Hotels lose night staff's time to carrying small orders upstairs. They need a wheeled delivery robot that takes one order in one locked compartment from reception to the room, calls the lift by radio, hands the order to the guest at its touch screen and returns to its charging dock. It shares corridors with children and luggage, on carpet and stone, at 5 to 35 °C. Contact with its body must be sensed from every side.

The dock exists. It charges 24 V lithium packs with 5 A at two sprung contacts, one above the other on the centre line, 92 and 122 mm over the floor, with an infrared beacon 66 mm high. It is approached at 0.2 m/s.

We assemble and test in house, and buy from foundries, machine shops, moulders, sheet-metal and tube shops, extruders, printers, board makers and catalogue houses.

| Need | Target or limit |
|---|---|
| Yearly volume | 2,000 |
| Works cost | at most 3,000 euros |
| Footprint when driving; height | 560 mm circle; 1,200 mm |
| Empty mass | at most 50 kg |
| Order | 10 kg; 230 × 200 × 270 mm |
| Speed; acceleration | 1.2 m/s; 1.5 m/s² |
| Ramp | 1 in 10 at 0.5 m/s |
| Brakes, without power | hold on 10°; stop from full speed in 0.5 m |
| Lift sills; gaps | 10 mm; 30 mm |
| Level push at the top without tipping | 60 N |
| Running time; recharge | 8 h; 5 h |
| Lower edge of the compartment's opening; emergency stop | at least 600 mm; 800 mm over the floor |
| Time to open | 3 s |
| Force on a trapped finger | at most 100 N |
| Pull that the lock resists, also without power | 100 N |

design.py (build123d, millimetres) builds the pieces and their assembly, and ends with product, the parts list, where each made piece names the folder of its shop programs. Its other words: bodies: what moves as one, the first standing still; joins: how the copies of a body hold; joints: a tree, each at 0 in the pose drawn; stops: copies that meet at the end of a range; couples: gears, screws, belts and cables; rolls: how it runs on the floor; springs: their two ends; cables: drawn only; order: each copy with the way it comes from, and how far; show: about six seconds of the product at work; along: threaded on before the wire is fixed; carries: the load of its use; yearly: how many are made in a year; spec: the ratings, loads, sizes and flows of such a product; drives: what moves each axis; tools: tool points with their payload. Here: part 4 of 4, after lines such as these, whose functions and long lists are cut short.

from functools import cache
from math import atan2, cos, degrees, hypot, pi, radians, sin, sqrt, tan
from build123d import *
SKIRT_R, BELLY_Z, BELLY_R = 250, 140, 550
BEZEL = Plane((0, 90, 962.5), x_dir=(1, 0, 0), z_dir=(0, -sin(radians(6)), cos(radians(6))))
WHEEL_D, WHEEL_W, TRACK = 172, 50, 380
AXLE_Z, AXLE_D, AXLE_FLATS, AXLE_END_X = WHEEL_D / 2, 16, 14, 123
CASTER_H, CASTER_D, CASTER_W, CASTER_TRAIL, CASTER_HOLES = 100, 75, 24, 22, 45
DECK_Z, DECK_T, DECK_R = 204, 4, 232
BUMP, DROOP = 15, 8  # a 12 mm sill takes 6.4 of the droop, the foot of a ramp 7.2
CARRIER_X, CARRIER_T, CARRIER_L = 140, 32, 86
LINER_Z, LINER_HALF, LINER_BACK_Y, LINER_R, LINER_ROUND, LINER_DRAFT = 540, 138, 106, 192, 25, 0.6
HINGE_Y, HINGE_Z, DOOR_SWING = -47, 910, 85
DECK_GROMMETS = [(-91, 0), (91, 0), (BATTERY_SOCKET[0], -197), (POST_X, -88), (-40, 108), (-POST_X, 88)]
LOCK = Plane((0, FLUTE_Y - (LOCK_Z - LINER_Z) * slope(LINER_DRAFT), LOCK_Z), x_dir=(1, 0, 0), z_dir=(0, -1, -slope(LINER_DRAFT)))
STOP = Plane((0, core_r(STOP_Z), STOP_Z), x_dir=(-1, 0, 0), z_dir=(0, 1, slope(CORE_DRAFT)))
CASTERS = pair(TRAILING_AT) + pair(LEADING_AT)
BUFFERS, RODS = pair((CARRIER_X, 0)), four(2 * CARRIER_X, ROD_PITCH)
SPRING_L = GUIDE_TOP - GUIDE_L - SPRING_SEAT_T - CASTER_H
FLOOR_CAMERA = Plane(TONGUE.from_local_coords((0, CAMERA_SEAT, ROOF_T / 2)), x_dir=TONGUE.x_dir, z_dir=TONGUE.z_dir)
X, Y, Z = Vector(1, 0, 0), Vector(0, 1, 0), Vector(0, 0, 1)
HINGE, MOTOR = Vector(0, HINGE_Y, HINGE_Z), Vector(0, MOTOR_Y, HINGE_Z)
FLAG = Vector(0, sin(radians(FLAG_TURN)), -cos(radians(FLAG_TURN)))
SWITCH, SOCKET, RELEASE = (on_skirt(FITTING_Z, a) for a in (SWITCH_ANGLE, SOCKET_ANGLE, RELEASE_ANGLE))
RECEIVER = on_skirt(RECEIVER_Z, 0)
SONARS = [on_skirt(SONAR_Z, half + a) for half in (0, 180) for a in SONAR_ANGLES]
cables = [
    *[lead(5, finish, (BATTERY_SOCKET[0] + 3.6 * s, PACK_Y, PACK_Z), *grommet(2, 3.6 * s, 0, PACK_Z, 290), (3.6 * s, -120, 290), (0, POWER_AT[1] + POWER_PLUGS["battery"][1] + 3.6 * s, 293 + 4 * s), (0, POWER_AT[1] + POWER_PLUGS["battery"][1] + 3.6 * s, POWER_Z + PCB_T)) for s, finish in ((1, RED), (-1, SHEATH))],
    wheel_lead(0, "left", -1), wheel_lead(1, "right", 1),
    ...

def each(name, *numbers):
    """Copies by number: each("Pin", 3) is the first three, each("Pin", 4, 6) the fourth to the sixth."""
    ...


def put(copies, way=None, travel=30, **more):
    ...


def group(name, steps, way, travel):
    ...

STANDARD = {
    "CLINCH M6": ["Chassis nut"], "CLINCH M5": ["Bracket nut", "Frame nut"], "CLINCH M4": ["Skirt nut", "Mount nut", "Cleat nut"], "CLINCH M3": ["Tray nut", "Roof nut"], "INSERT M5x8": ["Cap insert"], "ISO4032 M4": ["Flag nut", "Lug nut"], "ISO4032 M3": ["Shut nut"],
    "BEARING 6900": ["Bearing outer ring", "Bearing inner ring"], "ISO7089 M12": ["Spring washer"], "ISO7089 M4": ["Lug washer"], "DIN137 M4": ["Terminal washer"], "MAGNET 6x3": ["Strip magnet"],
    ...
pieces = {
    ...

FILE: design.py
    **{name: {"bought": size} for size, names in STANDARD.items() for name in names},
}

HANDS = [(1, "left", -1), (2, "right", 1)]
bodies = {"frame": ["Base plate-1"]}
joints, stops, springs = [], [], []
for k, hand, s in HANDS:
    carrier_body, rods = f"{hand} carrier", (2 * k - 1, 2 * k)
    bodies[carrier_body] = [
        f"Carrier-{k}", f"Axle clamp-{k}", f"Wheel stator-{k}", *each("Clamp screw", 4 * k - 3, 4 * k),
        *[c for name in ("Guide rod", "Carrier screw", "Droop ring", "Rod washer", "Rod screw") for c in each(name, *rods)]]
    bodies[f"{hand} wheel"] = [f"Wheel rotor-{k}", f"Wheel seal-{k}", f"Tyre-{k}"]
    joints += [  # the floor moves the carriers, against their springs
        {"name": f"{hand} suspension", "type": "slide", "on": "frame", "moves": carrier_body, "at": [s * CARRIER_X, 0, DECK_Z], "axis": [0, 0, 1], "range": [-DROOP, BUMP], "holds_by": "load"},
        {"name": f"{hand} wheel", "type": "hinge", "on": carrier_body, "moves": f"{hand} wheel", "at": [s * TRACK / 2, 0, AXLE_Z], "axis": [-1, 0, 0]},
    ]
    stops += [
        {"joint": f"{hand} suspension", "at": -DROOP, "between": [f"Droop ring-{2 * k}", f"Linear bearing-{2 * k}"]},
        {"joint": f"{hand} suspension", "at": BUMP, "between": [f"Carrier-{k}", f"Buffer-{k}"]},
    ]
    springs += [{"copy": f"Wheel spring-{n}", "from": [carrier_body, [*RODS[n - 1], CASTER_H]], "to": ["frame", [*RODS[n - 1], CASTER_H + SPRING_L]]} for n in rods]
for k, (x, y) in enumerate(CASTERS, 1):
    bodies[f"caster fork {k}"], bodies[f"caster wheel {k}"] = [f"Caster fork-{k}"], [f"Caster wheel-{k}"]
    joints += [
        {"name": f"swivel {k}", "type": "hinge", "on": "frame", "moves": f"caster fork {k}", "at": [x, y, 88], "axis": [0, 0, 1]},
        {"name": f"caster {k}", "type": "hinge", "on": f"caster fork {k}", "moves": f"caster wheel {k}", "at": [x, y - CASTER_TRAIL, CASTER_D / 2], "axis": [-1, 0, 0]},
    ]
bodies["door"] = ["Door-1", "Keeper-1", "Keeper pad-1", *each("Keeper screw", 2), "Door carrier-1", "Door shaft-1", *each("Shaft spacer", 2), "Freewheel-1", "Slip hub-1", "Door pulley-1", "Door set screw-1", "Flag screw-1", "Flag nut-1", *each("Door screw", 4), *each("Fork washer", 2), *each("Fork screw", 2), *each("Bearing inner ring", 2)]
bodies["motor shaft"] = ["Door motor shaft-1", "Motor pulley-1", "Motor set screw-1"]
joints += [
    {"name": "door", "type": "hinge", "on": "frame", "moves": "door", "at": list(HINGE), "axis": [-1, 0, 0], "range": [0, DOOR_SWING]},
    {"name": "door motor", "type": "hinge", "on": "frame", "moves": "motor shaft", "at": list(MOTOR), "axis": [-1, 0, 0]},
]
stops.append({"joint": "door", "at": 0, "between": ["Keeper-1", "Door lock-1"]})  # the lock holds it there with 150 N, without current


MAGNET_STANDOFFS = ("Long standoff", "Middle standoff", "Top standoff")  # of each, a rail has two for screws and then one for a magnet


def rail_copies(k):
    return [*[c for name in MAGNET_STANDOFFS for c in each(name, 3 * k - 2, 3 * k)], *each("Short standoff", 2 * k - 1, 2 * k)]


def level_copies(name, upper, k):
    """The nuts or bolts of the tray (0) or of the shelf (1), at the left (1) or right (2)."""
    return each(name, 4 * k + 2 * upper - 3, 4 * k + 2 * upper - 2)


joins = [
    # Self-clinching nuts and standoffs
    *[[c, "Base plate-1", "press"] for c in each("Chassis nut", 16) + each("Bracket nut", 4) + each("Skirt nut", 4)],
    *[[c, "Deck-1", "press"] for c in each("Deck standoff", 5)],
    *[[c, "Tray-1", "press"] for c in each("Board standoff", 5) + each("Tray nut", 4) + each("Cleat nut", 2) + level_copies("Frame nut", 0, 1)],
    *[[c, "Shelf-1", "press"] for c in each("Cleat nut", 3, 4) + level_copies("Frame nut", 1, 1)],
    *[[c, f"Cleat-{upper + 1}", "press"] for upper in (0, 1) for c in level_copies("Frame nut", upper, 2)],
    *[[c, "Roof-1", "press"] for c in each("Board standoff", 6, 7) + each("Roof nut", 3) + each("Mount nut", 2)],
    *[[c, f"Side rail-{k}", "press"] for k in (1, 2) for c in rail_copies(k)],
    # Grommets hold by their lips, rubber rings by their stretch, and the knurled inserts are melted in
    *[[c, "Deck-1", "press"] for c in each("Deck grommet", len(DECK_GROMMETS))],
    *[[c, "Roof-1", "press"] for c in each("Plate grommet", 2)],
    ["Apron grommet-1", "Shelf-1", "press"], *[[f"Droop ring-{k}", f"Guide rod-{k}", "press"] for k in range(1, 5)],
    *[[c, "Cap-1", "press"] for c in each("Cap insert", 4)],
    # Press fits
    ["Slip hub-1", "Freewheel-1", "press"],
    *[[f"Bearing outer ring-{k}", f"Bearing block-{k}", "press"] for k in (1, 2)],
    *[[f"Bearing inner ring-{k}", "Door shaft-1", "press"] for k in (1, 2)],
    # Clips and magnets
    *[[c, "Base plate-1", "clamp"] for c in ["Bump switch-1", *each("Front bump switch", 2)]],
    *[[f"Strip magnet-{3 * k - 2 + n}", f"{name}-{3 * k}", "magnet"] for k in (1, 2) for n, name in enumerate(MAGNET_STANDOFFS)],
    # Glue
    *[[c, f"Side strip-{k}", "glue"] for k in (1, 2) for c in each("Strip magnet", 3 * k - 2, 3 * k)],
    ["Rim-1", "Front skirt-1", "glue"], ["Rim-2", "Rear skirt-1", "glue"], ["Screen glass-1", "Screen case-1", "glue"], ["Camera window-1", "Shield-1", "glue"], ["Visor window-1", "Cap-1", "glue"],
    # Double-sided tape
    *[[f"LED strip-{k}", f"Light ring-{k}", "glue"] for k in (1, 2)],
    *[[c, "Roof-1", "glue"] for c in ["Lamp lens-1", *each("Antenna", 3)]],
    *[[f"Cable clip-{k}", f"Side rail-{(k + 1) // 2}", "glue"] for k in range(1, 5)], *[[c, "Tray-1", "glue"] for c in each("Cable clip", 5, 6)],
    ["Skirt socket-1", "Frame post-3", "glue"],
    *[[c, "Liner-1", "glue"] for c in each("Sill seal", 2)], ["Keeper-1", "Keeper pad-1", "glue"], ["Keeper pad-1", "Door-1", "glue"],
]


def caster(k):
    return put([f"Caster plate-{k}", f"Caster fork-{k}", f"Caster wheel-{k}"], -Z, 110)


def wheel_unit(k, hand):
    both = lambda name: each(name, 2 * k - 1, 2 * k)
    return [*group(f"{hand} wheel unit", [
        put(f"Carrier-{k}"), put(both("Guide rod"), Z), put(both("Carrier screw"), -Z),
        put([f"Wheel stator-{k}", f"Wheel rotor-{k}", f"Wheel seal-{k}", f"Tyre-{k}"], -Z, 130), put(f"Axle clamp-{k}", -Z, 40), put(each("Clamp screw", 4 * k - 3, 4 * k), -Z),
        put(both("Wheel spring"), Z, 130), put(both("Spring washer"), Z, 80)], -Z, 240),
        put(each("Bearing screw", 8 * k - 7, 8 * k), Z), *[put(both(name), Z) for name in ("Droop ring", "Rod washer", "Rod screw")]]


def panel_fitting(copy, nut, seat, length=40):
    return [put(copy, seat.z_dir, length), put(nut, -seat.z_dir, length - 5)]


def skirt_fittings(k):
    """What both halves of the skirt have."""
    sonars = [step for n in range(3 * k - 2, 3 * k + 1) for step in panel_fitting(f"Ultrasonic sensor-{n}", f"Ultrasonic nut-{n}", SONARS[n - 1], 30)]
    mounts = [put([f"{name}-{k}", f"{name}-{k + 2}"], way) for name, way in (("Rubber mount", Z), ("Lug washer", -Z), ("Lug nut", -Z))]
    return [put(f"Rim-{k}", -Z), *sonars, *mounts]


def plate_steps(name, upper, steps, way, travel):
    """The cleat goes onto the right posts; the plate slides in over it and is bolted to the left posts, and last to the cleat."""
    return [
        *group(f"{name} cleat", [put(f"Cleat-{upper + 1}"), put(level_copies("Frame nut", upper, 2), -X, 15)], -X, 30), put(level_copies("Frame bolt", upper, 2), X),
        *group(name, [steps[0], put(level_copies("Frame nut", upper, 1), X, 15), put(each("Cleat nut", 2 * upper + 1, 2 * upper + 2), Z), *steps[1:]], way, travel),
        put(level_copies("Frame bolt", upper, 1), -X), put(each("Cleat screw", 2 * upper + 1, 2 * upper + 2), -Z)]


def shell_steps(first, last, hands=HANDS):
    return [put(each("Shell screw", 8 * k - 8 + first, 8 * k - 8 + last), s * X) for k, _, s in hands]


order = [
    put("Base plate-1"), put(each("Chassis nut", 16), Z), put(each("Bracket nut", 4) + each("Skirt nut", 4), -Z),
    *[caster(k) for k in range(1, 5)], put(each("Caster screw", 16), -Z, 110), put(each("Cliff sensor", 2), -Z), put(each("Cliff nut", 2), Z),
    put("Bump switch-1", Y), put(each("Front bump switch", 2), -Y), put(each("Rubber mount", 5, 8), Z),
    put(each("Pillar", 9), Z, 80), put(each("Chassis screw", 9), -Z),
    put("Battery bracket-2", Z), put(each("Bracket screw", 4)[1::2], Z, 50),

    *group("battery", [put("Battery-1"), put("Battery bracket-1", -Y), put(each("Battery screw", 2), -Y)], -Y, 350), put(each("Bracket screw", 4)[::2], Z, 110),
    *group("deck", [
        put("Deck-1"), put(each("Deck standoff", 5), -Z), put(each("Deck grommet", len(DECK_GROMMETS)), Z), put(each("Frame post", 4), Z), put(each("Post screw", 4), -Z),
        put(each("Stop post", 2), -Z), put(each("Chassis screw", 19, 20), Z), put(each("Buffer", 2), -Z), put(each("Linear bearing", 4), Z, 60)], Z, 120),
    put(each("Chassis screw", 10, 18), Z),
    *[step for k, hand, _ in HANDS for step in wheel_unit(k, hand)],
    put(["Power board-1", "Laser scanner-1", "Fan-1", "Speaker-1"], Z, 60), put(each("Board screw", 5) + each("Scanner screw", 4) + each("Fan screw", 4) + each("Speaker screw", 4), Z),
    *group("front skirt", [
        put("Front skirt-1"), *skirt_fittings(1), *panel_fitting("Main switch-1", "Switch nut-1", SWITCH), *panel_fitting("Charge socket-1", "Socket nut-1", SOCKET, 30), *panel_fitting("Dock receiver-1", "Receiver nut-1", RECEIVER, 30),
        put(each("Dock contact", 2), -Y), put(each("Contact screw", 4), Y), put(each("Ring terminal", 2), Y), put(each("Terminal washer", 2), Y), put(each("Terminal screw", 2), Y)], -Y, 270),
    *group("rear skirt", [put("Rear skirt-1"), *skirt_fittings(2), *panel_fitting("Brake switch-1", "Switch nut-2", RELEASE)], Y, 270),
    put(each("Lug washer", 5, 8), Z, 110), put(each("Skirt screw", 4), Z), put(each("Skirt screw", 5, 8), Z, 110), put(["Skirt socket-1", "Skirt plug-1"], -Y),
    *[step for k in (1, 2) for step in group(f"ring {k}", [put(f"Light ring-{k}"), put(f"LED strip-{k}", Z)], Z, 110)], put(each("Ring screw", 8), Z),
    put("Collar-1", Z, 110), put(each("Collar screw", 2), Z, 70),
    *plate_steps("compartment", 1, [
        put("Shelf-1"), put("Liner-1", Z), put(each("Liner screw", 4), -Z),
        put([*each("Sill seal", 2), "Apron grommet-1", "Depth camera-1"], -Y), put(each("Camera screw", 2), Y),
        put(["Door lock-1", "Shut sensor-1"], LOCK.z_dir), put(["Lock screw-1", "Shut screw-1"], -LOCK.z_dir), put("Shut nut-1", LOCK.z_dir),
        *group("shield", [put("Shield-1"), put("Camera window-1", -Y)], -Y, 80), put(each("Shield screw", 4), Y)], -Y, 340),
    *plate_steps("tray", 0, [
        put("Tray-1"), put(each("Board standoff", 5) + each("Tray nut", 4) + each("Cable clip", 5, 6), -Z),
        put(["Control board-1", "Computer-1"], Z, 60), put(each("Board screw", 6, 10) + each("Computer screw", 4), Z)], Y, 340),
    *[step for k, hand, s in HANDS for step in (*group(f"{hand} rail", [put(f"Side rail-{k}"), put(rail_copies(k) + each("Cable clip", 2 * k - 1, 2 * k), -s * X, 50)], s * X, 70), put(each("Frame screw", 4 * k - 3, 4 * k), s * X))],
    *group("roof", [
        put("Roof-1"), put(each("Board standoff", 6, 7) + each("Roof nut", 3) + each("Mount nut", 2), -Z), put("Lamp lens-1", -Z), put(each("Plate grommet", 2), Z),
        put("Depth camera-2", FLOOR_CAMERA.z_dir), put(each("Camera screw", 3, 4), -FLOOR_CAMERA.z_dir),
        put(["Lamp board-1", "Radio-1", *each("Antenna", 3), "Door sensor-1"], Z), put([*each("Board screw", 11, 12), *each("Radio screw", 2), "Sensor screw-1"], Z),
        *group("door shaft", [
            put("Door shaft-1"), *group("clutch", [put("Freewheel-1"), put(["Slip hub-1", "Door pulley-1"], -X, 40)], X, 120), put("Door set screw-1", FLAG),
            *group("flag", [put("Flag screw-1"), put("Flag nut-1", -FLAG)], FLAG, 30),
            *[step for k, hand, s in HANDS for step in group(f"{hand} bearing", [put(f"Bearing block-{k}"), put([f"Bearing outer ring-{k}", f"Bearing inner ring-{k}"], -s * X)], s * X, 40)]], Z, 50),
        put(each("Block screw", 4), -Z),
        *group("door motor", [
            put("Motor mount-1"), put(["Door motor-1", "Door motor shaft-1"], X, 50), put(each("Motor screw", 4), -X), put("Motor pulley-1", -X), put("Motor set screw-1", Z)], Z, 50),
        put("Belt-1", in_place="wound"),  # it hangs on the shaft before the blocks go on, and is now laid over the motor's pulley
        put(each("Mount screw", 2), Z), *[put(f"Shaft spacer-{k}", s * X) for k, _, s in HANDS]], Z, 50),
    put(each("Post screw", 5, 8), Z),
    *group("door", [put("Door-1"), put("Keeper pad-1", -LOCK.z_dir), put("Keeper-1", -LOCK.z_dir), put(each("Keeper screw", 2), Y), put("Door carrier-1", Y, 80), put(each("Door screw", 4), Y)], -Y, 170),
    *[put(f"Fork {part}-{k}", s * X) for k, hand, s in HANDS for part in ("washer", "screw")],
    *group("cap", [
        put("Cap-1"), put(each("Cap insert", 4), -Z), put("Bezel-1", BEZEL.z_dir), put(["Screen case-1", "Screen glass-1"], -Z, 240), put(each("Screen screw", 4), -BEZEL.z_dir),
        put("Visor window-1", Y), *panel_fitting("Stop button-1", "Stop nut-1", STOP, 45)], Z, 200),
    *[put(each("Cap screw", 2 * k - 1, 2 * k), path=[[0, 0, -100], [s * 120, 0, 0]]) for k, _, s in HANDS],
    put("Front shell-1", -Y, 260), *shell_steps(1, 2),
    *[step for k, hand, s in HANDS for step in (put(f"{hand.title()} cheek-1", path=[[0, 0, 12], [s * 120, 0, 0]]), *shell_steps(3, 4, [(k, hand, s)]))],
    put("Rear shell-1", Y, 260), *shell_steps(5, 8),
    *[step for k, hand, s in HANDS for step in group(f"{hand} strip", [put(f"Side strip-{k}"), put(each("Strip magnet", 3 * k - 2, 3 * k), -s * X)], s * X, 30)],
]

product = {
    "name": "Hotel delivery robot",
    "yearly": 2000,
    "pieces": pieces,
    "bodies": bodies,
    "joins": joins,
    "joints": joints,
    "stops": stops,
    "springs": springs,
    "couples": [{"follows": "door motor", "drive": "door", "between": ["Motor pulley-1", "Door pulley-1"], "belt": "Belt-1"}],
    "drives": [
        *[{"joint": f"{hand} wheel", "by": [f"Wheel stator-{k}", f"Wheel rotor-{k}"], "rated": 7, "peak": 18, "speed": 800, "brake": True} for k, hand, _ in HANDS],
        {"joint": "door", "by": ["Door motor-1", "Door motor shaft-1"], "rated": 1.9, "peak": 2, "speed": 54, "brake": True},
    ],
    "tools": [{"on": "Liner-1", "at": [0, -30, LINER_Z + 130], "payload_kg": 10}],
    "carries": [{"on": ["Liner-1"], "newtons": 100}],
    "rolls": {"along": [0, 1, 0], "wheels": [*[[f"{hand} wheel", f"Tyre-{k}"] for k, hand, _ in HANDS], *[[f"caster {k}", f"Caster wheel-{k}"] for k in range(1, 5)]]},
    "cables": cables,
    "order": order,
    "show": [
        {"move": {"door": DOOR_SWING}, "seconds": 1.6},
        {"move": {"door": 0}, "seconds": 1.6},
        {"move": {"roll": 700}, "seconds": 1.7},
        {"light": True, "seconds": 0.4},
        {"move": {"door": DOOR_SWING}, "seconds": 1.6},
    ],
    "spec": {"size": [2 * SKIRT_R, 2 * SKIRT_R, 970], "grams": 45000, "volts": 24, "run_hours": 8},
}
